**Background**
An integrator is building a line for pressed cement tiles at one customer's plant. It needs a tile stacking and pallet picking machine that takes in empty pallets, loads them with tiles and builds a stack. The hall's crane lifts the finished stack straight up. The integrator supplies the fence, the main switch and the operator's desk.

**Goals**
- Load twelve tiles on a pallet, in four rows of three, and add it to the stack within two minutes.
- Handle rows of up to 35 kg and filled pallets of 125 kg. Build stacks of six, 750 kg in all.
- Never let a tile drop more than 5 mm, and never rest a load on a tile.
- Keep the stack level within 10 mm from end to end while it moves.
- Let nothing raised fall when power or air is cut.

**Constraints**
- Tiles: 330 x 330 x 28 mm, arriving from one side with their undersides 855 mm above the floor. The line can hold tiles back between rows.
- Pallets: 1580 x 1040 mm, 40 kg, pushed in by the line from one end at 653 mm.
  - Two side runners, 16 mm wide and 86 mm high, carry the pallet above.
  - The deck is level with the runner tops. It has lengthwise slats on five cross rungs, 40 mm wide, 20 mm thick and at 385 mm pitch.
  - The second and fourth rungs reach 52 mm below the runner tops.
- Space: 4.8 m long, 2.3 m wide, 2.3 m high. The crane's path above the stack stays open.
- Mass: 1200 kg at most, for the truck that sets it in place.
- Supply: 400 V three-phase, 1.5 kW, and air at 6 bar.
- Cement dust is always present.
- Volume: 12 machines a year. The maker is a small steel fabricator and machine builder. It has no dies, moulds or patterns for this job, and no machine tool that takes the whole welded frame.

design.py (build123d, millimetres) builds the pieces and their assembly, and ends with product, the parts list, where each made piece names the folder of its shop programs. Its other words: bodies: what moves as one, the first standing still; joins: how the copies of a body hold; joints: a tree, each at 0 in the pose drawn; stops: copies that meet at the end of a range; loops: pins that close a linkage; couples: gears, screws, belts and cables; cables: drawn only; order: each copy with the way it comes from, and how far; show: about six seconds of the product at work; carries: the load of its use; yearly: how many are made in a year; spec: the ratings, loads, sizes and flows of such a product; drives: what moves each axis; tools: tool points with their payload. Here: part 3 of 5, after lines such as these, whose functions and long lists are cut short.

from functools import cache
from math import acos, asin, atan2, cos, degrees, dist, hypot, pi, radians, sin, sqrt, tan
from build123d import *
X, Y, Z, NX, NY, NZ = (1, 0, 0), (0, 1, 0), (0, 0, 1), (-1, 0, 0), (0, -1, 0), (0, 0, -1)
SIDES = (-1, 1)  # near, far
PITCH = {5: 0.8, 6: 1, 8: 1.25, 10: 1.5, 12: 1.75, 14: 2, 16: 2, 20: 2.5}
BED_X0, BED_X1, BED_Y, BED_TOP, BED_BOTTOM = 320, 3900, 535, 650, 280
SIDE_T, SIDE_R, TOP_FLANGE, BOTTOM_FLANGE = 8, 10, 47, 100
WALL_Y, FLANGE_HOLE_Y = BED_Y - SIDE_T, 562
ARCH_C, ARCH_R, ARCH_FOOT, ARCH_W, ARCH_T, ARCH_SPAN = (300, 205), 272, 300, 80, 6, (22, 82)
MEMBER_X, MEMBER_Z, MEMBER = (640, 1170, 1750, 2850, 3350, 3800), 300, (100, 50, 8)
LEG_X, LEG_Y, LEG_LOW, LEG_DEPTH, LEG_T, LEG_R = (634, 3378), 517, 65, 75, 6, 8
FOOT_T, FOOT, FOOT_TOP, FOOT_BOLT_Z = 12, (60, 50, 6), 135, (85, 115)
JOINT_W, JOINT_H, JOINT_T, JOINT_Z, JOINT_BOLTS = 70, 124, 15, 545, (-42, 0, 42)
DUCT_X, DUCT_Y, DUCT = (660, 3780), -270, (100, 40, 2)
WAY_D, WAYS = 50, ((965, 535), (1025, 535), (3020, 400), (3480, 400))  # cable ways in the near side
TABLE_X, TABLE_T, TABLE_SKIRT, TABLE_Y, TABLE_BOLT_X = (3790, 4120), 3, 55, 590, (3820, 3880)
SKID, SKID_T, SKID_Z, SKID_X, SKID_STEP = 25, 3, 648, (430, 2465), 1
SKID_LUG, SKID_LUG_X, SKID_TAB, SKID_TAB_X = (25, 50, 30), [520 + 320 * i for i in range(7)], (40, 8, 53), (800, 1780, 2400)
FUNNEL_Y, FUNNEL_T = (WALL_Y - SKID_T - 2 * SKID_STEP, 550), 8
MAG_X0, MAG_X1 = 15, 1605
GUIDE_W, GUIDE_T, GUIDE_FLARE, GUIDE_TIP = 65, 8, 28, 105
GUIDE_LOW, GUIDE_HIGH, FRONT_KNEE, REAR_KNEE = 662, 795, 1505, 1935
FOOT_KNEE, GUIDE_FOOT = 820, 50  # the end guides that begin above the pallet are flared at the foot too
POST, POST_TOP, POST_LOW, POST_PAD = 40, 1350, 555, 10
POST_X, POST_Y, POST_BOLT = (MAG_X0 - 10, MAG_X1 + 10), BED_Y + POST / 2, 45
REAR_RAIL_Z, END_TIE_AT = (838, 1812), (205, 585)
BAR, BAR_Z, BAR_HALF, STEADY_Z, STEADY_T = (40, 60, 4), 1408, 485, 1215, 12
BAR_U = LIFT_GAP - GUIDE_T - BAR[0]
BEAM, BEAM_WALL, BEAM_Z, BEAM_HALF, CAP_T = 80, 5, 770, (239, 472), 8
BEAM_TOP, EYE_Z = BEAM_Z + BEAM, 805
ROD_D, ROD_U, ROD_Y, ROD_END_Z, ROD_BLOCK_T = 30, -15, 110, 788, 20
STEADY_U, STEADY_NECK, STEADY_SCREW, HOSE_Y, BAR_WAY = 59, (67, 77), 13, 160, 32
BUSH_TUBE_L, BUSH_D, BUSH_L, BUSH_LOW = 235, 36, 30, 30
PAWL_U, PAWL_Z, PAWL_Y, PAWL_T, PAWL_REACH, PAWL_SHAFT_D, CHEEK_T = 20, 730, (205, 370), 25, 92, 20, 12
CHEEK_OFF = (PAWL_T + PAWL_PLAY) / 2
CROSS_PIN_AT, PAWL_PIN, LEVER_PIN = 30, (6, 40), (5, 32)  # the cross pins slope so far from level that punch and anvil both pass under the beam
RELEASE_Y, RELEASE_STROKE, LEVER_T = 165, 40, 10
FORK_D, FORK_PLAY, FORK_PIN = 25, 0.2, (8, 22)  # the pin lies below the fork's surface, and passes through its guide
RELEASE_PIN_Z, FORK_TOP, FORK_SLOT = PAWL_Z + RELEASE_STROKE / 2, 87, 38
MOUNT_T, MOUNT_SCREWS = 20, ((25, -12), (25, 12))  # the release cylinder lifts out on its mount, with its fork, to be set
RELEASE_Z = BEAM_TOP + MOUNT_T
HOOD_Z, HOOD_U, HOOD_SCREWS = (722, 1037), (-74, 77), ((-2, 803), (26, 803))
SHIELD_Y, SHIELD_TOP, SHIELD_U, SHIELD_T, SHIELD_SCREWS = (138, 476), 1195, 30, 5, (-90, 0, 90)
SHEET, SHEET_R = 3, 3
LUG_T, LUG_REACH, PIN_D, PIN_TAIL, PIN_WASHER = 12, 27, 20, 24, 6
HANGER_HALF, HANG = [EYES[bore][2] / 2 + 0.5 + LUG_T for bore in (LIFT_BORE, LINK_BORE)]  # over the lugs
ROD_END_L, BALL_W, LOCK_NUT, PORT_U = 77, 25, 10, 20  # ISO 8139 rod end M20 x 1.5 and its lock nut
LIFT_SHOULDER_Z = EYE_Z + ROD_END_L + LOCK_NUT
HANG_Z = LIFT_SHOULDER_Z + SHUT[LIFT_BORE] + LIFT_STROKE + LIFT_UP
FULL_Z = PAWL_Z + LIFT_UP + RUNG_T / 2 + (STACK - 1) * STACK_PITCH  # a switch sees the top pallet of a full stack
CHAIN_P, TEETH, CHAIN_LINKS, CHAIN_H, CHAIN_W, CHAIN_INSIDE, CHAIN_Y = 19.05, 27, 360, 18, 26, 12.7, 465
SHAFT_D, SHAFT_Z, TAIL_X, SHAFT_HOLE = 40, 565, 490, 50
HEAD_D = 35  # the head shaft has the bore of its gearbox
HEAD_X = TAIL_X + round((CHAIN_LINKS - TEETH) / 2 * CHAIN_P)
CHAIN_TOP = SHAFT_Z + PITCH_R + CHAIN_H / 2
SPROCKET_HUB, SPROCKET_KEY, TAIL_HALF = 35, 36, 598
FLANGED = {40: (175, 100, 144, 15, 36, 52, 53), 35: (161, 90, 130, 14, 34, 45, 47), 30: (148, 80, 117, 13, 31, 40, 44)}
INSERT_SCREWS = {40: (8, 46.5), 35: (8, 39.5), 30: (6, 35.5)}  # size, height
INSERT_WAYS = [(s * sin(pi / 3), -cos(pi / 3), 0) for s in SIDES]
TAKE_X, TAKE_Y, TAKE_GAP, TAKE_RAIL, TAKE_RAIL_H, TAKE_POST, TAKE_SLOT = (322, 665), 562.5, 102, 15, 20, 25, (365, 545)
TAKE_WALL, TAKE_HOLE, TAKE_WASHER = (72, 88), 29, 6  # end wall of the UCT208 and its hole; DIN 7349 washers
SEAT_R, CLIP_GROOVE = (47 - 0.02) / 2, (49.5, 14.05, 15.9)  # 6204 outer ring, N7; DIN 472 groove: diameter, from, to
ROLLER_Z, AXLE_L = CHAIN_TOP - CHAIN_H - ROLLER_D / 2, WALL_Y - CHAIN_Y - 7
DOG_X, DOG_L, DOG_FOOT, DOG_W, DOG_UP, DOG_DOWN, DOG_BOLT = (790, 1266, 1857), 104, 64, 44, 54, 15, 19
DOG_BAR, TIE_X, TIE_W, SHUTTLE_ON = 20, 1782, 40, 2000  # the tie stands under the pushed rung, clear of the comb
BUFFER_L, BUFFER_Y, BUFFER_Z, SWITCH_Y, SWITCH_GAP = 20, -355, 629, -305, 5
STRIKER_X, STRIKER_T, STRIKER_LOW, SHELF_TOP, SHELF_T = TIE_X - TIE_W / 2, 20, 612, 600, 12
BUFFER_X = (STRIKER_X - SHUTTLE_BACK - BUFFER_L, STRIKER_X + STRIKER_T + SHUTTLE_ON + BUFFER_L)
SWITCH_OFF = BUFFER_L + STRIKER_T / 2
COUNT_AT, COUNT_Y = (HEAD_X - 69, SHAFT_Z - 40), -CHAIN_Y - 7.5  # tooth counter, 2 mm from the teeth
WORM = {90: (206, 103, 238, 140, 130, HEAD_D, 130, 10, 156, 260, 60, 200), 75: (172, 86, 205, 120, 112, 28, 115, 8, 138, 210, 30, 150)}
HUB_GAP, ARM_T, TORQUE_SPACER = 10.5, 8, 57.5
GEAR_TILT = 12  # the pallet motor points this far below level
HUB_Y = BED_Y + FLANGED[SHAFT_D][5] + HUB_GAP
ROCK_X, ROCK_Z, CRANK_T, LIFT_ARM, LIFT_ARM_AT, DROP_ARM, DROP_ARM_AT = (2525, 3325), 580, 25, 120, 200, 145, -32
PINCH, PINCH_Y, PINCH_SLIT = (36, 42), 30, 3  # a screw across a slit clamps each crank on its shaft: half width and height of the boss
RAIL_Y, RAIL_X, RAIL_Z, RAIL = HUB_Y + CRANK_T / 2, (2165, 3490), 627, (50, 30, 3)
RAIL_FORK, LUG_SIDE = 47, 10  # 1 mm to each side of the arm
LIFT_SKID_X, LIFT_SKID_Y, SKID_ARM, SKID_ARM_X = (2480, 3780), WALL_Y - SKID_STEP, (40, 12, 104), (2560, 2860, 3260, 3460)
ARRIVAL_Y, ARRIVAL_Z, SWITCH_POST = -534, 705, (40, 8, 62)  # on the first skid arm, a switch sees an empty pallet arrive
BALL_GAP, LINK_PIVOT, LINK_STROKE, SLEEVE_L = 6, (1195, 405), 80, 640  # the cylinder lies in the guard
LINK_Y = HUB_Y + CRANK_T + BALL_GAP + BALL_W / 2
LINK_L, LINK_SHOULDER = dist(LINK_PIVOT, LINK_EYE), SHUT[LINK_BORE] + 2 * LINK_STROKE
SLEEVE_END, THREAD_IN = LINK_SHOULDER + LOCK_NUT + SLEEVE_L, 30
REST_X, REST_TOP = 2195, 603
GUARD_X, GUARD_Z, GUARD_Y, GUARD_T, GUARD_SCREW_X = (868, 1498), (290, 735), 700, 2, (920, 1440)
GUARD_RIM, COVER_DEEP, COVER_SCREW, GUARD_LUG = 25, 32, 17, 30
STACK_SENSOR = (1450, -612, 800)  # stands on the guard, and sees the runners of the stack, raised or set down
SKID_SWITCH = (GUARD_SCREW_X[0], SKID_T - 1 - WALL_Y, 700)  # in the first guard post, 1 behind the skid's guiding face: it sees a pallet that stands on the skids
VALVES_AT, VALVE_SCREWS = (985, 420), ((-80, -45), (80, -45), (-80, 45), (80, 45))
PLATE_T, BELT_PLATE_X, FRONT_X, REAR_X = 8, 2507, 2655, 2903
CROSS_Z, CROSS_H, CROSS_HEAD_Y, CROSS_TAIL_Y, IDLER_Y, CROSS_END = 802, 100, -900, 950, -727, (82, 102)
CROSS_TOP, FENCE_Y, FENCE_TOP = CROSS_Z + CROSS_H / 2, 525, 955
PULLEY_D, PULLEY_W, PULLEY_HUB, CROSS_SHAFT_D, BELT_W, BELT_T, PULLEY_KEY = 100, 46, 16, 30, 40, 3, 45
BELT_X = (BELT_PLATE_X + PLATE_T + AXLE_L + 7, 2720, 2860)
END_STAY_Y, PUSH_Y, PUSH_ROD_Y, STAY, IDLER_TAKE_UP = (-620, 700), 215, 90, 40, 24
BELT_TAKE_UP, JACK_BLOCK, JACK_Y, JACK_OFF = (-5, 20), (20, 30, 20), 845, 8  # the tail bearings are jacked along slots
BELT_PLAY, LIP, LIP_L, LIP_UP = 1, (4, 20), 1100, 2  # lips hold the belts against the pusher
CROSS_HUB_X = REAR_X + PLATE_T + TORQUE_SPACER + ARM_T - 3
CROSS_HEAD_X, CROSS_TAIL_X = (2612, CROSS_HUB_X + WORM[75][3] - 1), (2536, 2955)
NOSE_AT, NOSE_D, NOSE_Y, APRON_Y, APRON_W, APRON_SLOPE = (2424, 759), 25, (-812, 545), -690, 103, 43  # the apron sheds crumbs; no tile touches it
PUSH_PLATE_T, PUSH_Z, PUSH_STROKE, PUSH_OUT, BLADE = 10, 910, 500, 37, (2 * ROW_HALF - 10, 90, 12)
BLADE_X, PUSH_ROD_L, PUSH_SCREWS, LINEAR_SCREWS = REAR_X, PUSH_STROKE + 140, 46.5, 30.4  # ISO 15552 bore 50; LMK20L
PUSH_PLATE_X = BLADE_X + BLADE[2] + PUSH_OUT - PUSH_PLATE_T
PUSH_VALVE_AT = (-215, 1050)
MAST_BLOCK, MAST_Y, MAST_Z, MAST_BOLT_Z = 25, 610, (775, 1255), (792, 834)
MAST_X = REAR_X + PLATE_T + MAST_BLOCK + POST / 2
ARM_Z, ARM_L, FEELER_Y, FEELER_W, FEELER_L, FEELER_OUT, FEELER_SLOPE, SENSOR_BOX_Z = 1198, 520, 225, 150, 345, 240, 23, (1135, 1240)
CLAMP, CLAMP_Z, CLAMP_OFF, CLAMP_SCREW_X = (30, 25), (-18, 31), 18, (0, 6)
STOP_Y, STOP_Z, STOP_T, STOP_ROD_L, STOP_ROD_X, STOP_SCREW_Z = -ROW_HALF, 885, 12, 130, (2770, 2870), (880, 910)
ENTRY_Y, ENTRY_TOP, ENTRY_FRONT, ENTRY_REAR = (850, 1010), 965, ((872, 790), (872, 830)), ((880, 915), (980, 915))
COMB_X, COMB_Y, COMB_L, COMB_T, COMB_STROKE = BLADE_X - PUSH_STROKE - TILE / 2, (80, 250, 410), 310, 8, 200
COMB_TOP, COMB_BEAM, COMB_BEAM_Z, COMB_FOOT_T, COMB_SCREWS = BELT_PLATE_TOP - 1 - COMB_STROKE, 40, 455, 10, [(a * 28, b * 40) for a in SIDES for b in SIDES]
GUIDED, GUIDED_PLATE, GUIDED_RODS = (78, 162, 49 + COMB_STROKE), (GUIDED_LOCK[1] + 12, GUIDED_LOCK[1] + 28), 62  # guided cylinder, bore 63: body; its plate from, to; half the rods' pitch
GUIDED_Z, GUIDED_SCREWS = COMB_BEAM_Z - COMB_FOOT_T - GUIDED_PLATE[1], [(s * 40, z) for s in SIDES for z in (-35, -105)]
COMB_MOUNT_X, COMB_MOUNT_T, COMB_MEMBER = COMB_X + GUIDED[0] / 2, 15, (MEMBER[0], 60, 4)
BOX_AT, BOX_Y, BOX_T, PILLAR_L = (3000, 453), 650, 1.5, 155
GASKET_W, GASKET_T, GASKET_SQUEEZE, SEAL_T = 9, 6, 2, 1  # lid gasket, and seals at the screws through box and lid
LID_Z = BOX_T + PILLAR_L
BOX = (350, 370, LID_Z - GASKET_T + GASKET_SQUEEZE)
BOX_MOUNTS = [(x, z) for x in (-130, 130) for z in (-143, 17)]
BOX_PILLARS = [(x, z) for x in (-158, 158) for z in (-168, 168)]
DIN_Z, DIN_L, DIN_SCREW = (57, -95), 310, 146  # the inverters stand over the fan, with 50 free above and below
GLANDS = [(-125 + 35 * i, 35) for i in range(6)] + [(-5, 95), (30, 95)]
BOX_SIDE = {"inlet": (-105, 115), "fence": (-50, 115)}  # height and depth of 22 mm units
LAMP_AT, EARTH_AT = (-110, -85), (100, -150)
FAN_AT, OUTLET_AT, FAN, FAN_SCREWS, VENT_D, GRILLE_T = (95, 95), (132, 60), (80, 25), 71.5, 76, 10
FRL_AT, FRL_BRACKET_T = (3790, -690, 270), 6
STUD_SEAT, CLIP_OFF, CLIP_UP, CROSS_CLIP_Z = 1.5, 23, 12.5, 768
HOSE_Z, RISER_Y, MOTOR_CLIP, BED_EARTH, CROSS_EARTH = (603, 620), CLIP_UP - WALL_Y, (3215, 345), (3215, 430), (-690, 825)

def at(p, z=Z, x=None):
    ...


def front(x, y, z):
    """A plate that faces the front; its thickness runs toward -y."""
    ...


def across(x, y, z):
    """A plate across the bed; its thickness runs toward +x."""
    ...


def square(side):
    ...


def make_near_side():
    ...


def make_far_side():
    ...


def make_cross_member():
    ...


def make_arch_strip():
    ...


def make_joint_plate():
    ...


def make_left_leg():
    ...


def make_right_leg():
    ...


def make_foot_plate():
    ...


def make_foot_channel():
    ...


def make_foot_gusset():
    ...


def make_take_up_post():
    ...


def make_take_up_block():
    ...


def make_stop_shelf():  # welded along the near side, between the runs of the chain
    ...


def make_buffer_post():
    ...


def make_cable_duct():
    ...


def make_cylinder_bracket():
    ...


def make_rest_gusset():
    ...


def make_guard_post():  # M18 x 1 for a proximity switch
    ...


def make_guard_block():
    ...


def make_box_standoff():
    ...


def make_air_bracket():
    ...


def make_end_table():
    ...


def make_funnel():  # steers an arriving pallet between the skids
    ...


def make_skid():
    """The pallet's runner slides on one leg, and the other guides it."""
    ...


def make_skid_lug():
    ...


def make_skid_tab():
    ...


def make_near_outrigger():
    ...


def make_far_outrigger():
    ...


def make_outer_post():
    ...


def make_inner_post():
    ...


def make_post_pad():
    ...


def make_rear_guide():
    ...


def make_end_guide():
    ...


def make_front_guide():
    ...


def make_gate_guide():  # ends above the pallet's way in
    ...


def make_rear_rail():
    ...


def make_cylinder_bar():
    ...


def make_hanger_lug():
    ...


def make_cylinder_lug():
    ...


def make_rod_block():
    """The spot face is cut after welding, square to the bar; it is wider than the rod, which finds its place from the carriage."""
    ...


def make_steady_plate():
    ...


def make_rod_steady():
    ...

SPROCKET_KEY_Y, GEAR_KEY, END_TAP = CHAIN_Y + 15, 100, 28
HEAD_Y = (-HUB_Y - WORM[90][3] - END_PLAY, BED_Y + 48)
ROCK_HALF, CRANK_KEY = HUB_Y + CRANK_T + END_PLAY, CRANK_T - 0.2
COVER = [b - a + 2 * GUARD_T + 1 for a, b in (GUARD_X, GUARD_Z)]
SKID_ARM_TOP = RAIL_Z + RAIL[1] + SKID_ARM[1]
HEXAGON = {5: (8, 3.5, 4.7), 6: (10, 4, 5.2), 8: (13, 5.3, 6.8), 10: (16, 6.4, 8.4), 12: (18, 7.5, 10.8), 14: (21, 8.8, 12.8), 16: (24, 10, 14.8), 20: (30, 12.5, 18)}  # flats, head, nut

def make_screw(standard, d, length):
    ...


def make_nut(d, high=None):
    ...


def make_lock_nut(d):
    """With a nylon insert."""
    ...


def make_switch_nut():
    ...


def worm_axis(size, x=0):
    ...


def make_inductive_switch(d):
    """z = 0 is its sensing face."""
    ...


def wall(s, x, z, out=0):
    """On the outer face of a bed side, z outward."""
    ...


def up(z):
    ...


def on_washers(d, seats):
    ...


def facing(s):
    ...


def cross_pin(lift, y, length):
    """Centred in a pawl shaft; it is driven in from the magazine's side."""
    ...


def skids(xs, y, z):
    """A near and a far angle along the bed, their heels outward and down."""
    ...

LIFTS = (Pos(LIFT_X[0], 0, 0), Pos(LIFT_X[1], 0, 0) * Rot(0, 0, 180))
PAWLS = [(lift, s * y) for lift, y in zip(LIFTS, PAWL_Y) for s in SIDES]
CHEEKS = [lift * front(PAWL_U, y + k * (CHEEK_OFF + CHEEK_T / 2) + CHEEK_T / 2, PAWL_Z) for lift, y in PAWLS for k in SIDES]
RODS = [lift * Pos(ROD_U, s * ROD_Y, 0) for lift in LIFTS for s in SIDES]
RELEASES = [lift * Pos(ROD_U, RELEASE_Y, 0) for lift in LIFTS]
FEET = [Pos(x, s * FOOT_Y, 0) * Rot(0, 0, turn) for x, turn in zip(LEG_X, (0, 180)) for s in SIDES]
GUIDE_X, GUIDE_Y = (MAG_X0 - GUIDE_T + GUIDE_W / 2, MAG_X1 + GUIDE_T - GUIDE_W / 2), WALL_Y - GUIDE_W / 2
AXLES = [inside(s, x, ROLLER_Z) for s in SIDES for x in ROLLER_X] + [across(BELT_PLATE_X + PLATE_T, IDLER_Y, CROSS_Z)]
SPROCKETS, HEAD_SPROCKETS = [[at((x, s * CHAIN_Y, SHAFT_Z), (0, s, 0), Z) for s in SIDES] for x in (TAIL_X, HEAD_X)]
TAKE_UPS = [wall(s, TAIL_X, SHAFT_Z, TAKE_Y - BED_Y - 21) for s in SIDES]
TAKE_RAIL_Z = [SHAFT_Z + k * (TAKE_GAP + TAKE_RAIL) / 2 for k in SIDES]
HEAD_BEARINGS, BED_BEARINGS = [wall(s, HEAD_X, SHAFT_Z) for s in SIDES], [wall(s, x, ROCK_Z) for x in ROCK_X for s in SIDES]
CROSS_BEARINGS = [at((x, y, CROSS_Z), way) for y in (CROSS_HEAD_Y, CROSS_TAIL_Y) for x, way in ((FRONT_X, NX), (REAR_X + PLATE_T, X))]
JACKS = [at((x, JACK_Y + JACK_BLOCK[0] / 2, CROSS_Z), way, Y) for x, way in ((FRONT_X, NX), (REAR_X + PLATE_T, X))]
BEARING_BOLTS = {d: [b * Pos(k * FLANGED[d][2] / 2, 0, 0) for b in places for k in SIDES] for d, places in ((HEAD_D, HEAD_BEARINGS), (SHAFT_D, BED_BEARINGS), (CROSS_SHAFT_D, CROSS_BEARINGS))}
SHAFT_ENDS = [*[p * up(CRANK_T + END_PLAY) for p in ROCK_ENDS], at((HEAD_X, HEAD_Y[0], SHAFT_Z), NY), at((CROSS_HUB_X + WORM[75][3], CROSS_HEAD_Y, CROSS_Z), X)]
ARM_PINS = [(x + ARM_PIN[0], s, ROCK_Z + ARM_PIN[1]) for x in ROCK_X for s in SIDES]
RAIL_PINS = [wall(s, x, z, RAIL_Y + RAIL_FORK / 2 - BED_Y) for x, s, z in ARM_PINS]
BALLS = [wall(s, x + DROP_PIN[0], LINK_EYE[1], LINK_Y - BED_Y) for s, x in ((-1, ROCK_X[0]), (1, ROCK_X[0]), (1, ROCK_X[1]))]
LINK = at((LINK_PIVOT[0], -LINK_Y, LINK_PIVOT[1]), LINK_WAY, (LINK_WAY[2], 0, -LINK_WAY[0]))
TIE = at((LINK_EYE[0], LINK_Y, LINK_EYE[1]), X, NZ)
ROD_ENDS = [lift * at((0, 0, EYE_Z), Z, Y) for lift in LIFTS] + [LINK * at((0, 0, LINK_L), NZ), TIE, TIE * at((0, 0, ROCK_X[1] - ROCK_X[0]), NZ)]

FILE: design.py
CYLINDER_PINS = [lift * at((-HANG, 0, EYE_Z), NX) for lift in LIFTS] + [at((LINK_PIVOT[0], -LINK_Y - HANG, LINK_PIVOT[1]), NY)]
HANGER_PINS = [lift * at((0, HANGER_HALF, HANG_Z), Y) for lift in LIFTS]
PIN_TAILS = [p * at((0, 0, -grip - 0.4), NZ) for pins, grip in ((CYLINDER_PINS, 2 * HANG), (HANGER_PINS, 2 * HANGER_HALF), (RAIL_PINS, RAIL_FORK)) for p in pins]
MOTOR_WAY, PALLET_HUB = (-cos(radians(GEAR_TILT)), 0, -sin(radians(GEAR_TILT))), (HEAD_X, -HUB_Y - WORM[90][3] / 2, SHAFT_Z)
PALLET_GEAR, CROSS_GEAR = at(PALLET_HUB, Y, MOTOR_WAY), across(CROSS_HUB_X + WORM[75][3] / 2, CROSS_HEAD_Y, CROSS_Z)
PALLET_FLANGE = PALLET_GEAR * at((WORM[90][4], -90, 0), X, NY)
PALLET_ARM, CROSS_ARM = front(HEAD_X, -BED_Y - TORQUE_SPACER, SHAFT_Z), across(REAR_X + PLATE_T + TORQUE_SPACER, CROSS_HEAD_Y, CROSS_Z)
TORQUE_ENDS = [p * at((WORM[size][11], 0, 0), NZ) for p, size in ((PALLET_ARM, 90), (CROSS_ARM, 75))]
PULLEYS = [at((x, CROSS_HEAD_Y, CROSS_Z), X, Z) for x in BELT_X[1:]] + [at((x, CROSS_TAIL_Y, CROSS_Z), X, Y) for x in BELT_X]
DOGS = [Pos(x, s * CHAIN_Y, CHAIN_TOP) * facing(s) for s in SIDES for x in DOG_X]
CHAIN_BOLTS = [p * Pos(k * CHAIN_P / 2, 0, -CHAIN_H / 2) for p in DOGS[1::len(DOG_X)] for k in SIDES]  # only the middle dogs: the others run out past the sprockets
BUFFERS = [(x, way) for x, way in zip(BUFFER_X, (1, -1))]
END_SWITCHES = [at((x + way * SWITCH_OFF, SWITCH_Y, STRIKER_LOW - SWITCH_GAP), NZ) for x, way in BUFFERS]
PADS = [Pos(POST_X[1] + k * POST_BOLT, s * FLANGE_HOLE_Y, BED_TOP) for s in SIDES for k in SIDES]
SKID_BOLTS = [Pos(x, s * FLANGE_HOLE_Y, BED_TOP) for s in SIDES for x in SKID_TAB_X]
PALLET_SWITCHES = [at((SKID_ARM_X[0], -LIFT_SKID_Y, ARRIVAL_Z), NY), at((MAG_X1 + 0.5, -GUIDE_Y, FULL_Z), X), at(SKID_SWITCH, NY)]  # arrival, full stack, skids
COVER_SCREWS = [Pos(x, COVER_SCREW - GUARD_Y, GUARD_Z[1]) for x in GUARD_SCREW_X]
AXLE_SEATS, END_SEATS = [p * at((0, 0, -SIDE_T), NZ) for p in AXLES[:-1]], [p * up(6) for p in SHAFT_ENDS]
GUARD_SEATS = [p for x in GUARD_SCREW_X for p in (Pos(x, -FLANGE_HOLE_Y, GUARD_Z[1]), at((x, -BED_Y - 15, GUARD_Z[0]), NZ))]
ENTRY_SEATS = [at((x - GUARD_T, *c), NX) for x, spots in ((BELT_PLATE_X, ENTRY_FRONT), (REAR_X, ENTRY_REAR)) for c in spots]
GUIDED_PLACE = Pos(COMB_X, 0, GUIDED_Z)
PUSHER = at((PUSH_PLATE_X + PUSH_PLATE_T, 0, PUSH_Z), NX, NZ)
LINEARS = [across(PUSH_PLATE_X + PUSH_PLATE_T, s * PUSH_ROD_Y, PUSH_Z) for s in SIDES]
MASTS = [Pos(MAST_X, s * MAST_Y, 0) * facing(s) for s in SIDES]
BOWS = Pos(MAST_X, 0, ARM_Z) * Rot(0, -FEELER_SLOPE, 0)
ARMS = [BOWS * at((0, s * (MAST_Y + POST / 2), 0), (0, -s, 0), X) for s in SIDES]
CLAMPS = [BOWS * Pos(0, s * FEELER_Y + k * FEELER_W / 2, 0) for s in SIDES for k in SIDES]
FEELERS = [BOWS * Pos(-FEELER_OUT, s * FEELER_Y, CLAMP_OFF) for s in SIDES]
SENSOR_BOXES = [p * at((0, POST / 2, sum(SENSOR_BOX_Z) / 2), Y) for p in MASTS]
STOP_PLATE_Y = -MAST_Y + POST / 2 + 8
CABINET = front(BOX_AT[0], -BOX_Y, BOX_AT[1])
LID_PLACE = CABINET * at((0, 0, LID_Z + BOX_T), NZ)
SCREW_SEALS = [  # behind the pillars, on the lid, behind the rails
    *[CABINET * at((*c, 0), NZ) for c in BOX_PILLARS], *[CABINET * Pos(*c, LID_Z + BOX_T) for c in BOX_PILLARS], *[CABINET * at((s * DIN_SCREW, z, 0), NZ) for z in DIN_Z for s in SIDES],
]
PANEL = {**{name: CABINET * at((BOX[0] / 2, *c), X) for name, c in BOX_SIDE.items()}, "lamp": CABINET * Pos(*LAMP_AT, LID_Z + BOX_T)}
GRILLES = [CABINET * at((FAN_AT[0], -BOX[1] / 2, FAN_AT[1]), NY), CABINET * at((BOX[0] / 2, *OUTLET_AT), X)]
EARTHS = [  # box, lid, bed, cross unit; the lugs point along x
    CABINET * at((*EARTH_AT, BOX_T), Z, NX), CABINET * at((EARTH_AT[0], -60, LID_Z), NZ, Y), at((BED_EARTH[0], -BED_Y, BED_EARTH[1]), NY, NX), at((REAR_X + PLATE_T, *CROSS_EARTH), X, NZ),
]
CLIPS = [
    *[at((x, -WALL_Y, HOSE_Z[x < BED_X0] - CLIP_OFF), Y, NX) for x in (750, 600, 100)], *[at((MAG_X0 - GUIDE_T, RISER_Y + CLIP_OFF, z), NX, NZ) for z in (850, 1150)],
    wall(-1, MOTOR_CLIP[0], MOTOR_CLIP[1] - CLIP_OFF), at((REAR_X + PLATE_T, CROSS_EARTH[0] + CLIP_OFF, CROSS_CLIP_Z), X, Z),
]
GLAND_PLACES = [CABINET * at((x, -BOX[1] / 2, d), NY) for x, d in GLANDS]


def din(x, row):
    return CABINET * Pos(x, DIN_Z[row], BOX_T)


def thread(male, d, pitch, a, b):
    return {"male": male, "d": d, "pitch": pitch, "from": a, "to": b}


def axial(male, d, pitch, z0, z1):
    return thread(male, d, pitch, [0, 0, z0], [0, 0, z1])


def insert_threads(d):
    screw, z = INSERT_SCREWS[d]
    return [thread(False, screw, PITCH[screw], *[[r * way[0], r * way[1], z] for r in (FLANGED[d][6] / 2, d / 2)]) for way in INSERT_WAYS]


def insert_screws(d, places):
    screw, z = INSERT_SCREWS[d]
    return [p * up(z) * at((0, 0, 0), way, Z) * up(d / 2 + screw) for p in places for way in INSERT_WAYS]


def gear_threads(size):
    hub, circle, screw = WORM[size][3], WORM[size][6], WORM[size][7]
    return [thread(False, screw, PITCH[screw], [*c, s * (hub / 2 - 3)], [*c, s * (hub / 2 - 23)]) for c in square(circle / sqrt(2)) for s in SIDES]


PLACES = {
    # bed
    "Near side": [Pos(0, -BED_Y, 0)],
    "Far side": [Pos(0, BED_Y, 0)],
    "Cross member": [at((x, -WALL_Y, MEMBER_Z + MEMBER[0] / 2), Y, Z) for x in MEMBER_X] + [at((END_TIE_AT[0], -WALL_Y, END_TIE_AT[1]), Y, X)],
    "Arch strip": [front(ARCH_C[0], y, ARCH_C[1]) * Rot(0, 0, ARCH_SPAN[0]) for y in (ARCH_W - WALL_Y, WALL_Y)],
    "Joint plate": [across(x, s * (WALL_Y - JOINT_W / 2), JOINT_Z) for x in (BED_X0, BED_X0 - JOINT_T) for s in SIDES],
    "Left leg": [front(LEG_X[0], LEG_Y, 0), at((LEG_X[1], -LEG_Y, 0), Y, NX)],
    "Right leg": [at((LEG_X[0], -LEG_Y, 0), Y, NX), front(LEG_X[1], LEG_Y, 0)],
    "Foot plate": FEET,
    "Foot channel": [Pos(x, s * (LEG_Y - LEG_T), FOOT_T) * facing(-s) for x in LEG_X for s in SIDES],
    "Foot gusset": [p * front(FOOT[0] / 2, 4, FOOT_T) for p in FEET],

    "Foot bolt": [at((x, s * LEG_Y, z), (0, s, 0)) for x in LEG_X for s in SIDES for z in FOOT_BOLT_Z],
    "Foot nut": [at((x, s * (LEG_Y - LEG_T - FOOT[2]), z), (0, -s, 0)) for x in LEG_X for s in SIDES for z in FOOT_BOLT_Z],
    "Take-up post": [wall(s, TAKE_X[0] + TAKE_POST / 2, SHAFT_Z) for s in SIDES],
    "Take-up block": [at((TAKE_X[1] - TAKE_POST, -BED_Y, SHAFT_Z), X, Z), at((TAKE_X[1], BED_Y, SHAFT_Z), NX, Z)],
    "Stop shelf": [Pos(BUFFER_X[0], 0, SHELF_TOP - SHELF_T), at((BUFFER_X[1], 0, SHELF_TOP), NZ, NX)],
    "Buffer post": [across(x - SHELF_T * (way > 0), BUFFER_Y, SHELF_TOP) for x, way in BUFFERS],
    "Cable duct": [across(DUCT_X[0], DUCT_Y, MEMBER_Z + MEMBER[0])],
    "Cylinder bracket": [wall(-1, LINK_PIVOT[0] - LUG_REACH - BEAM / 2, LINK_PIVOT[1])],
    "Rest gusset": [at((REST_X + 10, -BED_Y, REST_TOP), NX, NY), at((REST_X - 10, BED_Y, REST_TOP), X, Y)],
    "Rest screw": [Pos(REST_X, s * RAIL_Y, RAIL_Z - HEXAGON[10][1]) for s in SIDES],
    "Rest nut": [Pos(REST_X, s * RAIL_Y, REST_TOP) for s in SIDES],
    "Guard post": [Pos(x, -FLANGE_HOLE_Y, BED_TOP) for x in GUARD_SCREW_X],
    "Guard block": [at((x, -BED_Y - 15, GUARD_Z[0] + GUARD_T + 40), NZ) for x in GUARD_SCREW_X],
    "Box standoff": [wall(-1, BOX_AT[0] + x, BOX_AT[1] + z) for x, z in BOX_MOUNTS],
    "Air bracket": [Pos(FRL_AT[0], -BED_Y, FRL_AT[2]) * facing(-1)],
    "End table": [at((sum(TABLE_X) / 2, 0, BED_TOP + TABLE_T), NZ)],
    "Funnel": [at((0, 0, BED_TOP + TABLE_T + FUNNEL_T), NZ), up(BED_TOP + TABLE_T)],
    "Table screw": [Pos(x, s * FLANGE_HOLE_Y, BED_TOP + TABLE_T + FUNNEL_T) for x in TABLE_BOLT_X for s in SIDES],
    "Skid lug": [Pos(x, s * (WALL_Y - SKID_LUG[0] / 2), SKID_Z - SKID_LUG[2]) * Rot(0, 0, 90) for s in SIDES for x in SKID_LUG_X],
    "Skid": skids(SKID_X, WALL_Y, SKID_Z),
    "Skid tab": [at((x, s * WALL_Y, BED_TOP + SKID_TAB[1] / 2), (0, s, 0)) for s in SIDES for x in SKID_TAB_X],
    "Skid bolt": [p * up(SKID_TAB[1]) for p in SKID_BOLTS],
    "Skid nut": [p * at((0, 0, -SIDE_T), NZ) for p in SKID_BOLTS],
    # magazine
    "Near outrigger": [Pos(0, -BED_Y, 0)],
    "Far outrigger": [Pos(0, BED_Y, 0)],
    "Joint bolt": [at((BED_X0 + JOINT_T, s * (WALL_Y - JOINT_W / 2), JOINT_Z + z), X, Z) for s in SIDES for z in JOINT_BOLTS],
    "Joint nut": [at((BED_X0 - JOINT_T, s * (WALL_Y - JOINT_W / 2), JOINT_Z + z), NX) for s in SIDES for z in JOINT_BOLTS],
    "Outer post": [Pos(POST_X[0], s * POST_Y, POST_LOW) for s in SIDES],
    "Inner post": [Pos(POST_X[1], s * POST_Y, BED_TOP + POST_PAD) for s in SIDES],
    "Post pad": [Pos(POST_X[1], s * POST_Y, BED_TOP) * facing(s) for s in SIDES],
    "Pad bolt": [p * up(POST_PAD) for p in PADS],
    "Pad nut": [p * at((0, 0, -SIDE_T), NZ) for p in PADS],
    "Rear guide": [Pos(x, WALL_Y, GUIDE_HIGH) for x in GUIDE_X],
    "End guide": [Pos(x, GUIDE_Y, FOOT_KNEE) * Rot(0, 0, turn) for x, turn in ((MAG_X0, 90), (MAG_X1, -90))],
    "Front guide": [Pos(x, -WALL_Y, GUIDE_LOW) * facing(-1) for x in GUIDE_X] + [Pos(MAG_X0, -GUIDE_Y, GUIDE_LOW) * Rot(0, 0, 90)],
    "Gate guide": [Pos(MAG_X1, -GUIDE_Y, FOOT_KNEE) * Rot(0, 0, -90)],
    "Rear rail": [across(POST_X[0] + POST / 2, BED_Y + 15, z) for z in REAR_RAIL_Z],
    "Cylinder bar": [lift * at((BAR_U + BAR[0] / 2, -BAR_HALF, BAR_Z + BAR[1] / 2), Y, NZ) for lift in LIFTS],
    "Hanger lug": [lift * front(0, y, HANG_Z) for lift in LIFTS for y in (LUG_T - HANGER_HALF, HANGER_HALF)],
    "Cylinder lug": [at((LINK_PIVOT[0], y - LINK_Y, LINK_PIVOT[1]), Y, NX) for y in (-HANG, HANG - LUG_T)],
    "Rod block": [p * up(BAR_Z - ROD_BLOCK_T) for p in RODS],
    "Steady plate": [lift * up(STEADY_Z) for lift in LIFTS],
    "Rod steady": [p * up(STEADY_Z - STEADY_T) for p in RODS],
    "Steady screw": [p * at((STEADY_U - ROD_U, k * STEADY_SCREW, STEADY_Z - STEADY_T), NZ) for p in RODS for k in SIDES],
    "Pallet switch": PALLET_SWITCHES,
    "Pallet switch nut": [p * up(z) for p, z in zip(PALLET_SWITCHES, (SWITCH_POST[1] - ARRIVAL_Y - LIFT_SKID_Y, GUIDE_T - 0.5, SKID_SWITCH[1] + FLANGE_HOLE_Y + GUARD_LUG / 2))],
    # lifts
    "Lift cylinder": [lift * at((0, 0, HANG_Z), NZ) for lift in LIFTS],
    "Lift piston": [lift * at((0, 0, LIFT_SHOULDER_Z), NZ) for lift in LIFTS],
    "Rod end": ROD_ENDS,
    "Rod end ball": [lift * at((0, 0, EYE_Z), X) for lift in LIFTS] + BALLS,
    "Lock nut": [p * up(ROD_END_L) for p in ROD_ENDS] + [LINK * up(z) for z in (LINK_SHOULDER, SLEEVE_END)],
    "Hanger pin": HANGER_PINS,
    "Cylinder pin": CYLINDER_PINS,
    "Pin washer": PIN_TAILS,
    "Pin nut": [p * up(PIN_WASHER) for p in PIN_TAILS],
    "Guide rod": [p * up(ROD_END_Z) for p in RODS],
    "Guide rod screw": [p * up(BAR_Z) for p in RODS],
    "Outer beam": [LIFTS[0] * front(0, BEAM_HALF[0], BEAM_Z + BEAM / 2)],
    "Inner beam": [LIFTS[1] * front(0, BEAM_HALF[1], BEAM_Z + BEAM / 2)],
    "Beam cap": [lift * front(0, y, BEAM_Z + BEAM / 2) for lift, half in zip(LIFTS, BEAM_HALF) for y in (-half, half + CAP_T)],
    "Cheek": CHEEKS,
    "Pawl bush": CHEEKS,
    "Bush tube": [p * up(BEAM_TOP) for p in RODS],
    "Guide bush": [p * up(BEAM_TOP + z) for p in RODS for z in (BUSH_LOW, BUSH_TUBE_L - BUSH_L)],
    "Eye bush": [lift * at((s * BEAM / 2, 0, EYE_Z), (-s, 0, 0)) for lift in LIFTS for s in SIDES],
    "Pawl": [lift * front(PAWL_U, y + PAWL_T / 2, PAWL_Z) for lift, y in PAWLS],
    "Outer pawl shaft": [LIFTS[0] * front(PAWL_U, PAWL_Y[0] + CHEEK_OFF + CHEEK_T + 2, PAWL_Z) * Rot(0, 0, CROSS_PIN_AT - 90)],
    "Inner pawl shaft": [LIFTS[1] * front(PAWL_U, PAWL_Y[1] + CHEEK_OFF + CHEEK_T + 2, PAWL_Z) * Rot(0, 0, CROSS_PIN_AT - 90)],
    "Pawl pin": [cross_pin(lift, y, PAWL_PIN[1]) for lift, y in PAWLS],
    "Release lever": [lift * front(PAWL_U, RELEASE_Y + LEVER_T / 2, PAWL_Z) for lift in LIFTS],
    "Lever pin": [cross_pin(lift, RELEASE_Y, LEVER_PIN[1]) for lift in LIFTS],
    "Fork guide": [p * up(BEAM_Z) for p in RELEASES],
    "Release mount": [p * up(BEAM_TOP) for p in RELEASES],
    "Mount screw": [p * Pos(*c, RELEASE_Z) for p in RELEASES for c in MOUNT_SCREWS],
    "Release cylinder": [p * up(RELEASE_Z) for p in RELEASES],
    "Release piston": [p * up(RELEASE_Z) for p in RELEASES],
    "Release fork": [p * up(RELEASE_PIN_Z - 10) for p in RELEASES],
    "Fork nut": [p * up(RELEASE_PIN_Z + FORK_TOP) for p in RELEASES],
    "Fork pin": [p * at((0, FORK_PIN[1] / 2, RELEASE_PIN_Z), NY) for p in RELEASES],
    "Lift hood": [LIFTS[0] * across(HOOD_U[0], 0, sum(HOOD_Z) / 2)],
    "Hood screw": [LIFTS[0] * at((u, s * (BEAM_HALF[0] + CAP_T + SHEET), z), (0, s, 0)) for s in SIDES for u, z in HOOD_SCREWS],
    "Lift shield": [LIFTS[1] * Pos(SHIELD_U, s * sum(SHIELD_Y) / 2, BEAM_TOP) for s in SIDES],
    "Shield screw": [LIFTS[1] * Pos(-10, s * sum(SHIELD_Y) / 2 + y, BEAM_TOP + SHIELD_T) for s in SIDES for y in SHIELD_SCREWS],
    # pallet conveyor
    "Tail shaft": [at((TAIL_X, -TAIL_HALF, SHAFT_Z), Y, Z)],
    "Head shaft": [at((HEAD_X, HEAD_Y[0], SHAFT_Z), Y, Z)],
    "Sprocket": SPROCKETS,
    "Sprocket key": [p * up(SPROCKET_KEY_Y - CHAIN_Y) for p in SPROCKETS],
    "Head sprocket": HEAD_SPROCKETS,
    "Head key": [p * up(SPROCKET_KEY_Y - CHAIN_Y) for p in HEAD_SPROCKETS],
    "Sprocket screw": [p * at((0, d / 2 + 12, 24), Y) for d, places in ((SHAFT_D, SPROCKETS), (HEAD_D, HEAD_SPROCKETS)) for p in places],
    "Chain": [front((TAIL_X + HEAD_X) / 2, s * CHAIN_Y, SHAFT_Z) for s in SIDES],
    "Take-up housing": TAKE_UPS,
    "Take-up insert": TAKE_UPS,
    "Take-up rail": [at((TAKE_X[0], s * TAKE_Y, z), X, (0, k, 0)) for s in SIDES for k, z in zip(SIDES, TAKE_RAIL_Z)],
    "Rail screw": [wall(s, x, z, TAKE_Y - BED_Y + TAKE_RAIL / 2) for s in SIDES for z in TAKE_RAIL_Z for x in (TAKE_X[0] + TAKE_POST / 2, TAKE_X[1] - TAKE_POST / 2)],
    "Take-up screw": [at((TAIL_X + 325, s * TAKE_Y, SHAFT_Z), X) for s in SIDES],
    "Take-up nut": [at((x, s * TAKE_Y, SHAFT_Z), way, Z) for s in SIDES for x, way in ((TAIL_X + TAKE_WALL[1] + TAKE_WASHER, X), (TAKE_X[1] - TAKE_POST, NX), (TAKE_X[1], X))],
    "Take-up washer": [at((TAIL_X + x, s * TAKE_Y, SHAFT_Z), way) for s in SIDES for x, way in zip(TAKE_WALL, (NX, X))],
    "Take-up thin nut": [at((TAIL_X + TAKE_WALL[0] - TAKE_WASHER, s * TAKE_Y, SHAFT_Z), NX, Z) for s in SIDES],
    "Head bearing": HEAD_BEARINGS,
    "Head insert": HEAD_BEARINGS,
    "Bed bearing": BED_BEARINGS,
    "Bed insert": BED_BEARINGS,
    "Insert screw": insert_screws(SHAFT_D, TAKE_UPS) + insert_screws(HEAD_D, HEAD_BEARINGS) + insert_screws(SHAFT_D, BED_BEARINGS),
    "Bearing bolt": [p * up(FLANGED[d][3]) for d in (HEAD_D, SHAFT_D) for p in BEARING_BOLTS[d]],
    "Bearing nut": [p * at((0, 0, -SIDE_T), NZ) for d in (HEAD_D, SHAFT_D) for p in BEARING_BOLTS[d]],
    "Roller axle": AXLES,
    "Axle lock washer": AXLE_SEATS,
    "Axle screw": on_washers(10, AXLE_SEATS) + [AXLES[-1] * at((0, 0, -PLATE_T - 2), NZ)],
    "Idler washer": [AXLES[-1] * at((0, 0, -PLATE_T), NZ)],
    "Support roller": [p * up(AXLE_L) for p in AXLES[:-1]],
    "Roller bearing": [p * up(AXLE_L) for p in AXLES],
    "Roller race": [p * up(AXLE_L) for p in AXLES],
    "Circlip": [p * up(AXLE_L + CLIP_GROOVE[1]) for p in AXLES],
    "Roller washer": [p * up(AXLE_L + 14) for p in AXLES],
    "Roller screw": [p * up(AXLE_L + 16) for p in AXLES],
    "Dog bar": [at((DOG_X[0] - DOG_L / 2, s * CHAIN_Y, CHAIN_TOP + DOG_BAR / 2), X, Y) for s in SIDES],
    "Shuttle tie": [front(TIE_X, CHAIN_Y - DOG_BAR / 2, CHAIN_TOP + DOG_BAR / 2)],
    "Striker": [across(STRIKER_X, 0, 0)],
    "Dog": DOGS,
    "Dog bolt": [p * at((k * DOG_BOLT, DOG_W / 2, DOG_BAR / 2), Y) for p in DOGS for k in SIDES],
    "Dog nut": [p * at((k * DOG_BOLT, -DOG_W / 2, DOG_BAR / 2), NY) for p in DOGS for k in SIDES],
    "Chain bolt": [p * at((0, -DOG_W / 2, 0), NY) for p in CHAIN_BOLTS],
    "Chain nut": [p * at((0, DOG_W / 2, 0), Y) for p in CHAIN_BOLTS],
    "Buffer": [at((x, BUFFER_Y, BUFFER_Z), (way, 0, 0)) for x, way in BUFFERS],
    "End switch": END_SWITCHES,
    "End switch nut": [p * up(STRIKER_LOW - SWITCH_GAP - SHELF_TOP + SHELF_T) for p in END_SWITCHES],
    "Tooth switch": [at((COUNT_AT[0], COUNT_Y, COUNT_AT[1]), NY)],
    "Tooth switch nut": [wall(-1, *COUNT_AT)],
    "Pallet gearbox": [PALLET_GEAR],
    "Pallet motor": [PALLET_FLANGE],
    "Pallet rotor": [PALLET_GEAR * worm_axis(90)],
    "Pallet worm wheel": [at(PALLET_HUB, Y, Z)],
    "Pallet gear key": [at(PALLET_HUB, Y, Z)],
    "Pallet torque arm": [PALLET_ARM],
    "Pallet arm screw": [PALLET_ARM * Rot(0, 0, GEAR_TILT) * at((*c, 0), NZ) for c in square(WORM[90][6] / sqrt(2))],
    "Torque spacer": TORQUE_ENDS,
    "Torque bolt": [p * up(TORQUE_SPACER + t) for p, t in zip(TORQUE_ENDS, (SIDE_T, PLATE_T))],
    "Torque nut": [p * at((0, 0, -ARM_T), NZ) for p in TORQUE_ENDS],
    "Shaft spacer": [p * up(FLANGED[HEAD_D][5]) for p in HEAD_BEARINGS[:1]],
    "End washer": SHAFT_ENDS,
    "End lock washer": END_SEATS,
    "End screw": on_washers(12, END_SEATS),
    # side linkage
    "Rock shaft": [at((x, -ROCK_HALF, ROCK_Z), Y, NZ) for x in ROCK_X],
    "Crank key": [at((x, s * RAIL_Y, ROCK_Z), Y, NZ) for x in ROCK_X for s in SIDES],
    "Bell crank": [front(x, s * RAIL_Y + CRANK_T / 2, ROCK_Z) for x, s in ((ROCK_X[0], -1), (ROCK_X[0], 1), (ROCK_X[1], 1))],
    "Lift arm": [front(ROCK_X[1], -HUB_Y, ROCK_Z)],
    "Pinch screw": [at((x + PINCH[0], s * RAIL_Y, ROCK_Z + PINCH_Y), X) for x in ROCK_X for s in SIDES],
    "Arm bush": [wall(s, x, z, HUB_Y - BED_Y) for x, s, z in ARM_PINS],
    "Ball spacer": [p * up(-BALL_W / 2 - BALL_GAP) for p in BALLS],
    "Eye screw": [p * up(BALL_W / 2) for p in BALLS],
    "Link cylinder": [LINK],
    "Link piston": [LINK * up(LINK_SHOULDER)],
    "Link sleeve": [LINK * up(LINK_SHOULDER + LOCK_NUT)],
    "Link screw": [LINK * up(SLEEVE_END - THREAD_IN)],
    "Tie rod": [TIE * up(ROD_END_L - THREAD_IN)],
    "Linkage guard": [at((sum(GUARD_X) / 2, -GUARD_Y, sum(GUARD_Z) / 2), Y, X)],
    "Guard lock washer": GUARD_SEATS,
    "Guard screw": on_washers(6, GUARD_SEATS),
    "Guard cover": [at((sum(GUARD_X) / 2, -GUARD_Y - GUARD_T, GUARD_Z[1] + GUARD_T - COVER[1] / 2), Y, X)],
    "Cover screw": [p * up(GUARD_T) for p in COVER_SCREWS],
    "Cover nut": [p * at((0, 0, -GUARD_T), NZ) for p in COVER_SCREWS],
    "Stack sensor": [Pos(STACK_SENSOR)],
    "Stack sensor nut": [Pos(*STACK_SENSOR[:2], z) for z in (GUARD_Z[1], GUARD_Z[1] - GUARD_T - 4)],
    "Valve terminal": [wall(-1, *VALVES_AT)],
    "Terminal screw": [wall(-1, VALVES_AT[0] + x, VALVES_AT[1] + z, 12) for x, z in VALVE_SCREWS],
    "Air unit": [Pos(FRL_AT)],
    "Air unit screw": [Pos(FRL_AT) * at((s * 35, 21, 0), NY) for s in SIDES],
    # cross unit
    "Lift rail": [across(RAIL_X[0], s * RAIL_Y, RAIL_Z + RAIL[1] / 2) for s in SIDES],
    "Rail lug": [front(x, s * RAIL_Y + k * (RAIL_FORK - LUG_SIDE) / 2 + LUG_SIDE / 2, z) for x, s, z in ARM_PINS for k in SIDES],
    "Rail pin": RAIL_PINS,
    "Skid arm": [at((x, s * LIFT_SKID_Y, SKID_ARM_TOP - SKID_ARM[1] / 2), (0, s, 0)) for s in SIDES for x in SKID_ARM_X],
    "Lifting skid": skids(LIFT_SKID_X, LIFT_SKID_Y, SKID_Z + SKID_STEP),
    "Switch post": [Pos(SKID_ARM_X[0], ARRIVAL_Y - SWITCH_POST[1] / 2, SKID_ARM_TOP)],
    "Front plate": [across(FRONT_X, 0, 0)],
    "Rear plate": [across(REAR_X, 0, 0)],
    "Post block": [across(REAR_X + PLATE_T, s * MAST_Y, 0) for s in SIDES],
    "Belt plate": [across(BELT_PLATE_X, 0, 0)],
    "End stay": [across(BELT_PLATE_X + PLATE_T, y, CROSS_Z) for y in END_STAY_Y],
    "Pusher stay": [across(BELT_PLATE_X + PLATE_T, s * PUSH_Y, CROSS_Z) for s in SIDES],
    "Pusher plate": [across(PUSH_PLATE_X, 0, 0)],
    "Short slider": [front(BELT_X[0] - BELT_PLAY, CROSS_TAIL_Y - 65, CROSS_TOP - 15)],
    "Long slider": [front(x - BELT_PLAY, CROSS_TAIL_Y - 65, CROSS_TOP - 15) for x in BELT_X[1:]],
    "Belt lip": [front(x - BELT_PLAY - (BELT_W + LIP[0]) / 2, LIP_L / 2, CROSS_TOP + LIP_UP - LIP[1] / 2) for x in BELT_X],
    "Jack block": JACKS,
    "Jack screw": [p * at((CROSS_TAIL_Y - FLANGED[CROSS_SHAFT_D][0] / 2 - 55 - JACK_Y - JACK_BLOCK[0] / 2, 0, JACK_OFF), NX) for p in JACKS],
    "Apron": [Pos(BELT_PLATE_X, NOSE_Y[1], CROSS_Z + 44) * Rot(0, -APRON_SLOPE, 0) * Rot(0, 0, 180)],
    "Apron rib": [front(NOSE_AT[0], NOSE_Y[1] + PLATE_T, NOSE_AT[1])],
    "Nose arm": [front(NOSE_AT[0], NOSE_Y[0], NOSE_AT[1])],
    "Nose bar": [at((NOSE_AT[0], NOSE_Y[0], NOSE_AT[1]), Y)],
    "Nose screw": [at((NOSE_AT[0], y + s * PLATE_T, NOSE_AT[1]), (0, s, 0)) for y, s in zip(NOSE_Y, SIDES)],
    "Cross head shaft": [at((CROSS_HEAD_X[0], CROSS_HEAD_Y, CROSS_Z), X, Z)],
    "Cross tail shaft": [at((CROSS_TAIL_X[0], CROSS_TAIL_Y, CROSS_Z), X, Y)],
    "Pulley": PULLEYS,
    "Pulley key": PULLEYS,
    "Pulley screw": [p * at((0, CROSS_SHAFT_D / 2 + 12, -(PULLEY_W + PULLEY_HUB) / 2), Y) for p in PULLEYS],
    "Belt idler": [AXLES[-1] * up(AXLE_L)],
    "Short belt": [across(BELT_X[0], (CROSS_TAIL_Y + IDLER_Y) / 2, CROSS_Z)],
    "Long belt": [across(x, (CROSS_TAIL_Y + CROSS_HEAD_Y) / 2, CROSS_Z) for x in BELT_X[1:]],
    "Cross bearing": CROSS_BEARINGS,
    "Cross insert": CROSS_BEARINGS,
    "Cross insert screw": insert_screws(CROSS_SHAFT_D, CROSS_BEARINGS),
    "Cross bearing bolt": [p * up(FLANGED[CROSS_SHAFT_D][3]) for p in BEARING_BOLTS[CROSS_SHAFT_D]],
    "Cross bearing nut": [p * at((0, 0, -PLATE_T), NZ) for p in BEARING_BOLTS[CROSS_SHAFT_D]],
    "Cross gearbox": [CROSS_GEAR],
    "Cross motor": [CROSS_GEAR * at((WORM[75][4], -75, 0), X, Z)],
    "Cross rotor": [CROSS_GEAR * worm_axis(75)],
    "Cross worm wheel": [CROSS_GEAR * Rot(0, 0, 90)],
    "Cross gear key": [CROSS_GEAR * Rot(0, 0, 90)],
    "Cross torque arm": [CROSS_ARM],
    "Cross arm screw": [CROSS_ARM * at((*c, 0), NZ) for c in square(WORM[75][6] / sqrt(2))],
    "Pusher cylinder": [PUSHER],
    "Pusher piston": [PUSHER],
    "Pusher screw": [PUSHER * Pos(*c, PUSH_PLATE_T) for c in square(PUSH_SCREWS)],
    "Linear bearing": LINEARS,
    "Linear bearing screw": [p * Pos(*c, 8) for p in LINEARS for c in square(LINEAR_SCREWS)],
    "Pusher rod": [across(BLADE_X + BLADE[2], s * PUSH_ROD_Y, PUSH_Z) for s in SIDES],
    "Pusher blade": [at((BLADE_X, 0, PUSH_Z), NX, Y)],
    "Blade screw": [at((BLADE_X, y, PUSH_Z), NX) for y in (-PUSH_ROD_Y, 0, PUSH_ROD_Y)],
    "Pusher valve": [across(PUSH_PLATE_X + PUSH_PLATE_T, *PUSH_VALVE_AT)],
    "Valve screw": [across(PUSH_PLATE_X + PUSH_PLATE_T + 26, PUSH_VALVE_AT[0], PUSH_VALVE_AT[1] + s * 20) for s in SIDES],
    "Entry hood": [at(((BELT_PLATE_X - GUARD_T + REAR_X) / 2, sum(ENTRY_Y) / 2, ENTRY_TOP), NZ)],
    "Entry lock washer": ENTRY_SEATS,
    "Entry screw": on_washers(6, ENTRY_SEATS),
    "Sensor post": [p * up(MAST_Z[0]) for p in MASTS],
    "Post screw": [at((MAST_X + POST / 2, s * MAST_Y, z), X) for s in SIDES for z in MAST_BOLT_Z],
    "Sensor arm": ARMS,
    "Arm screw": [p * at((POST / 2, 0, ARM_Z), X) for p in MASTS],
    "Sensor bow": FEELERS,
    "Bow clamp": CLAMPS,
    "Bow screw": [p * at((x, 0, z), way) for p in CLAMPS for x, z, way in zip(CLAMP_SCREW_X, CLAMP_Z, (NZ, Z))],
    "Photo sensor": [p * Rot(0, FEELER_SLOPE, 0) for p in FEELERS],
    "Sensor box": SENSOR_BOXES,
    "Stop button": [p * up(80) for p in SENSOR_BOXES],
    "Sensor box screw": [p * at((0, POST / 2 + 10, z), Y) for p in MASTS for z in SENSOR_BOX_Z],
    "Stop bracket": [front(0, STOP_PLATE_Y, 0)],
    "Bracket screw": [at((MAST_X, STOP_PLATE_Y, z), Y) for z in STOP_SCREW_Z],
    "Bracket nut": [at((MAST_X, -MAST_Y - POST / 2, z), NY) for z in STOP_SCREW_Z],
    "Row stop": [front(0, STOP_Y, STOP_Z)],
    "Stop rod": [at((x, STOP_Y - STOP_ROD_L - 1, STOP_Z), NY) for x in STOP_ROD_X],
    "Stop nut": [at((x, y, STOP_Z), way) for x in STOP_ROD_X for y, way in ((STOP_PLATE_Y, Y), (STOP_PLATE_Y - 8, NY))],
    # comb
    "Comb member": [at((COMB_MOUNT_X + COMB_MOUNT_T + COMB_MEMBER[1] / 2, -WALL_Y, MEMBER_Z + MEMBER[0] / 2), Y, Z)],
    "Comb mount": [across(COMB_MOUNT_X, 0, GUIDED_Z)],
    "Comb cylinder": [GUIDED_PLACE],
    "Comb piston": [GUIDED_PLACE],
    "Comb cylinder screw": [GUIDED_PLACE * at((-GUIDED[0] / 2, *c), NX) for c in GUIDED_SCREWS],
    "Comb foot": [GUIDED_PLACE * up(GUIDED_PLATE[1])],
    "Comb screw": [Pos(COMB_X + x, y, COMB_BEAM_Z) for x, y in COMB_SCREWS],
    "Comb beam": [front(COMB_X, COMB_Y[-1] + 12, COMB_BEAM_Z + COMB_BEAM / 2)],
    "Comb blade": [front(COMB_X, s * y + COMB_T / 2, COMB_BEAM_Z + COMB_BEAM) for s in SIDES for y in COMB_Y],
    # control box
    "Control box": [CABINET],
    "Box seal": [CABINET * Pos(*c, BOX_T) for c in BOX_MOUNTS],

    "Box screw": [CABINET * Pos(*c, BOX_T + SEAL_T) for c in BOX_MOUNTS],
    "Box lid": [LID_PLACE],
    "Lid gasket": [LID_PLACE * up(BOX_T)],
    "Lid pillar": [CABINET * Pos(*c, BOX_T) for c in BOX_PILLARS],
    "Screw seal": SCREW_SEALS,
    "Pillar screw": [p * up(SEAL_T) for p in SCREW_SEALS[:4]],
    "Lid screw": [p * up(SEAL_T) for p in SCREW_SEALS[4:8]],
    "DIN rail": [din(0, row) for row in (0, 1)],
    "DIN screw": [din(s * DIN_SCREW, row) * up(1) for row in (0, 1) for s in SIDES],
    "DIN nut": [p * up(SEAL_T) for p in SCREW_SEALS[8:]],
    "Inverter": [din(x, 0) for x in (43, 119)],
    "Power supply": [din(-133, 0)],
    "Breaker": [din(-84, 0)],
    "PLC": [din(-98, 1)],
    "Safety relay": [din(-31, 1)],
    "Contactor": [din(-32, 0)],
    "Brake relay": [din(-11, 1)],
    "Terminal strip": [din(30, 1)],
    "Mains inlet": [PANEL["inlet"]],
    "Fence socket": [PANEL["fence"]],
    "Pilot lamp": [PANEL["lamp"]],
    "Panel nut": [p * at((0, 0, -BOX_T), NZ) for p in PANEL.values()],
    "Fan": [GRILLES[0] * at((0, 0, -BOX_T), NZ)],
    "Filter grille": GRILLES,
    "Fan screw": [GRILLES[0] * Pos(*c, GRILLE_T) for c in square(FAN_SCREWS)],
    "Grille screw": [GRILLES[1] * Pos(*c, GRILLE_T) for c in square(FAN_SCREWS)],
    "Grille nut": [GRILLES[1] * at((*c, -BOX_T), NZ) for c in square(FAN_SCREWS)],
    "Earth stud": EARTHS,
    "Earth lock washer": [p * up(STUD_SEAT) for p in EARTHS],
    "Earth lug": [p * up(STUD_SEAT + 1.5) for p in EARTHS],
    "Earth nut": [p * up(STUD_SEAT + 2.5) for p in EARTHS],
    "Clip stud": CLIPS,
    "Cable clip": CLIPS,
    "Clip nut": [p * up(STUD_SEAT + 2) for p in CLIPS],
    "Grommet": [wall(-1, x, z) for x, z in WAYS],
    "Post grommet": [Pos(POST_X[1], 3 - FLANGE_HOLE_Y, BED_TOP)],
    "Bar grommet": [lift * at((BAR_U, s * HOSE_Y, BAR_Z + BAR[1] / 2), NX) for lift in LIFTS for s in SIDES],
    "Gland": GLAND_PLACES,
    "Gland nut": [p * at((0, 0, -BOX_T), NZ) for p in GLAND_PLACES],
}

if __name__ == "__main__":
    assembly = Compound(children=[
        *[place * make_near_side() for place in PLACES["Near side"]],  # Near side
        *[place * make_far_side() for place in PLACES["Far side"]],  # Far side
        *[place * make_cross_member() for place in PLACES["Cross member"]],  # Cross member
        *[place * make_arch_strip() for place in PLACES["Arch strip"]],  # Arch strip
        *[place * make_joint_plate() for place in PLACES["Joint plate"]],  # Joint plate
        *[place * make_left_leg() for place in PLACES["Left leg"]],  # Left leg
        *[place * make_right_leg() for place in PLACES["Right leg"]],  # Right leg
        *[place * make_foot_plate() for place in PLACES["Foot plate"]],  # Foot plate
        *[place * make_foot_channel() for place in PLACES["Foot channel"]],  # Foot channel
        *[place * make_foot_gusset() for place in PLACES["Foot gusset"]],  # Foot gusset
        *[place * make_screw("ISO4017", 12, 30) for place in PLACES["Foot bolt"]],  # Foot bolt
        *[place * make_lock_nut(12) for place in PLACES["Foot nut"]],  # Foot nut
        *[place * make_take_up_post() for place in PLACES["Take-up post"]],  # Take-up post
        *[place * make_take_up_block() for place in PLACES["Take-up block"]],  # Take-up block
        *[place * make_stop_shelf() for place in PLACES["Stop shelf"]],  # Stop shelf
        *[place * make_buffer_post() for place in PLACES["Buffer post"]],  # Buffer post
        *[place * make_cable_duct() for place in PLACES["Cable duct"]],  # Cable duct
        *[place * make_cylinder_bracket() for place in PLACES["Cylinder bracket"]],  # Cylinder bracket
        *[place * make_rest_gusset() for place in PLACES["Rest gusset"]],  # Rest gusset
        *[place * make_screw("ISO4017", 10, 35) for place in PLACES["Rest screw"]],  # Rest screw
        *[place * make_nut(10) for place in PLACES["Rest nut"]],  # Rest nut
        *[place * make_guard_post() for place in PLACES["Guard post"]],  # Guard post
        *[place * make_guard_block() for place in PLACES["Guard block"]],  # Guard block
        *[place * make_box_standoff() for place in PLACES["Box standoff"]],  # Box standoff
        *[place * make_air_bracket() for place in PLACES["Air bracket"]],  # Air bracket
        *[place * make_end_table() for place in PLACES["End table"]],  # End table
        *[place * make_funnel() for place in PLACES["Funnel"]],  # Funnel
        *[place * make_screw("ISO7380", 8, 20) for place in PLACES["Table screw"]],  # Table screw
        *[place * make_skid_lug() for place in PLACES["Skid lug"]],  # Skid lug
        *[place * make_skid() for place in PLACES["Skid"]],  # Skid
        *[place * make_skid_tab() for place in PLACES["Skid tab"]],  # Skid tab
        *[place * make_screw("ISO4017", 10, 30) for place in PLACES["Skid bolt"]],  # Skid bolt
        *[place * make_lock_nut(10) for place in PLACES["Skid nut"]],  # Skid nut
        *[place * make_near_outrigger() for place in PLACES["Near outrigger"]],  # Near outrigger
        *[place * make_far_outrigger() for place in PLACES["Far outrigger"]],  # Far outrigger
        *[place * make_screw("ISO4017", 12, 50) for place in PLACES["Joint bolt"]],  # Joint bolt
        *[place * make_lock_nut(12) for place in PLACES["Joint nut"]],  # Joint nut
        *[place * make_outer_post() for place in PLACES["Outer post"]],  # Outer post
        *[place * make_inner_post() for place in PLACES["Inner post"]],  # Inner post
        *[place * make_post_pad() for place in PLACES["Post pad"]],  # Post pad
        *[place * make_screw("ISO4017", 10, 35) for place in PLACES["Pad bolt"]],  # Pad bolt
        *[place * make_lock_nut(10) for place in PLACES["Pad nut"]],  # Pad nut
        *[place * make_rear_guide() for place in PLACES["Rear guide"]],  # Rear guide
        *[place * make_end_guide() for place in PLACES["End guide"]],  # End guide
        *[place * make_front_guide() for place in PLACES["Front guide"]],  # Front guide
        *[place * make_gate_guide() for place in PLACES["Gate guide"]],  # Gate guide
        *[place * make_rear_rail() for place in PLACES["Rear rail"]],  # Rear rail
        *[place * make_cylinder_bar() for place in PLACES["Cylinder bar"]],  # Cylinder bar
        *[place * make_hanger_lug() for place in PLACES["Hanger lug"]],  # Hanger lug
        *[place * make_cylinder_lug() for place in PLACES["Cylinder lug"]],  # Cylinder lug
        *[place * make_rod_block() for place in PLACES["Rod block"]],  # Rod block
        *[place * make_steady_plate() for place in PLACES["Steady plate"]],  # Steady plate
        *[place * make_rod_steady() for place in PLACES["Rod steady"]],  # Rod steady
        *[place * make_screw("ISO4762", 6, 25) for place in PLACES["Steady screw"]],  # Steady screw
        *[place * make_inductive_switch(18) for place in PLACES["Pallet switch"]],  # Pallet switch
        *[place * make_switch_nut() for place in PLACES["Pallet switch nut"]],  # Pallet switch nut
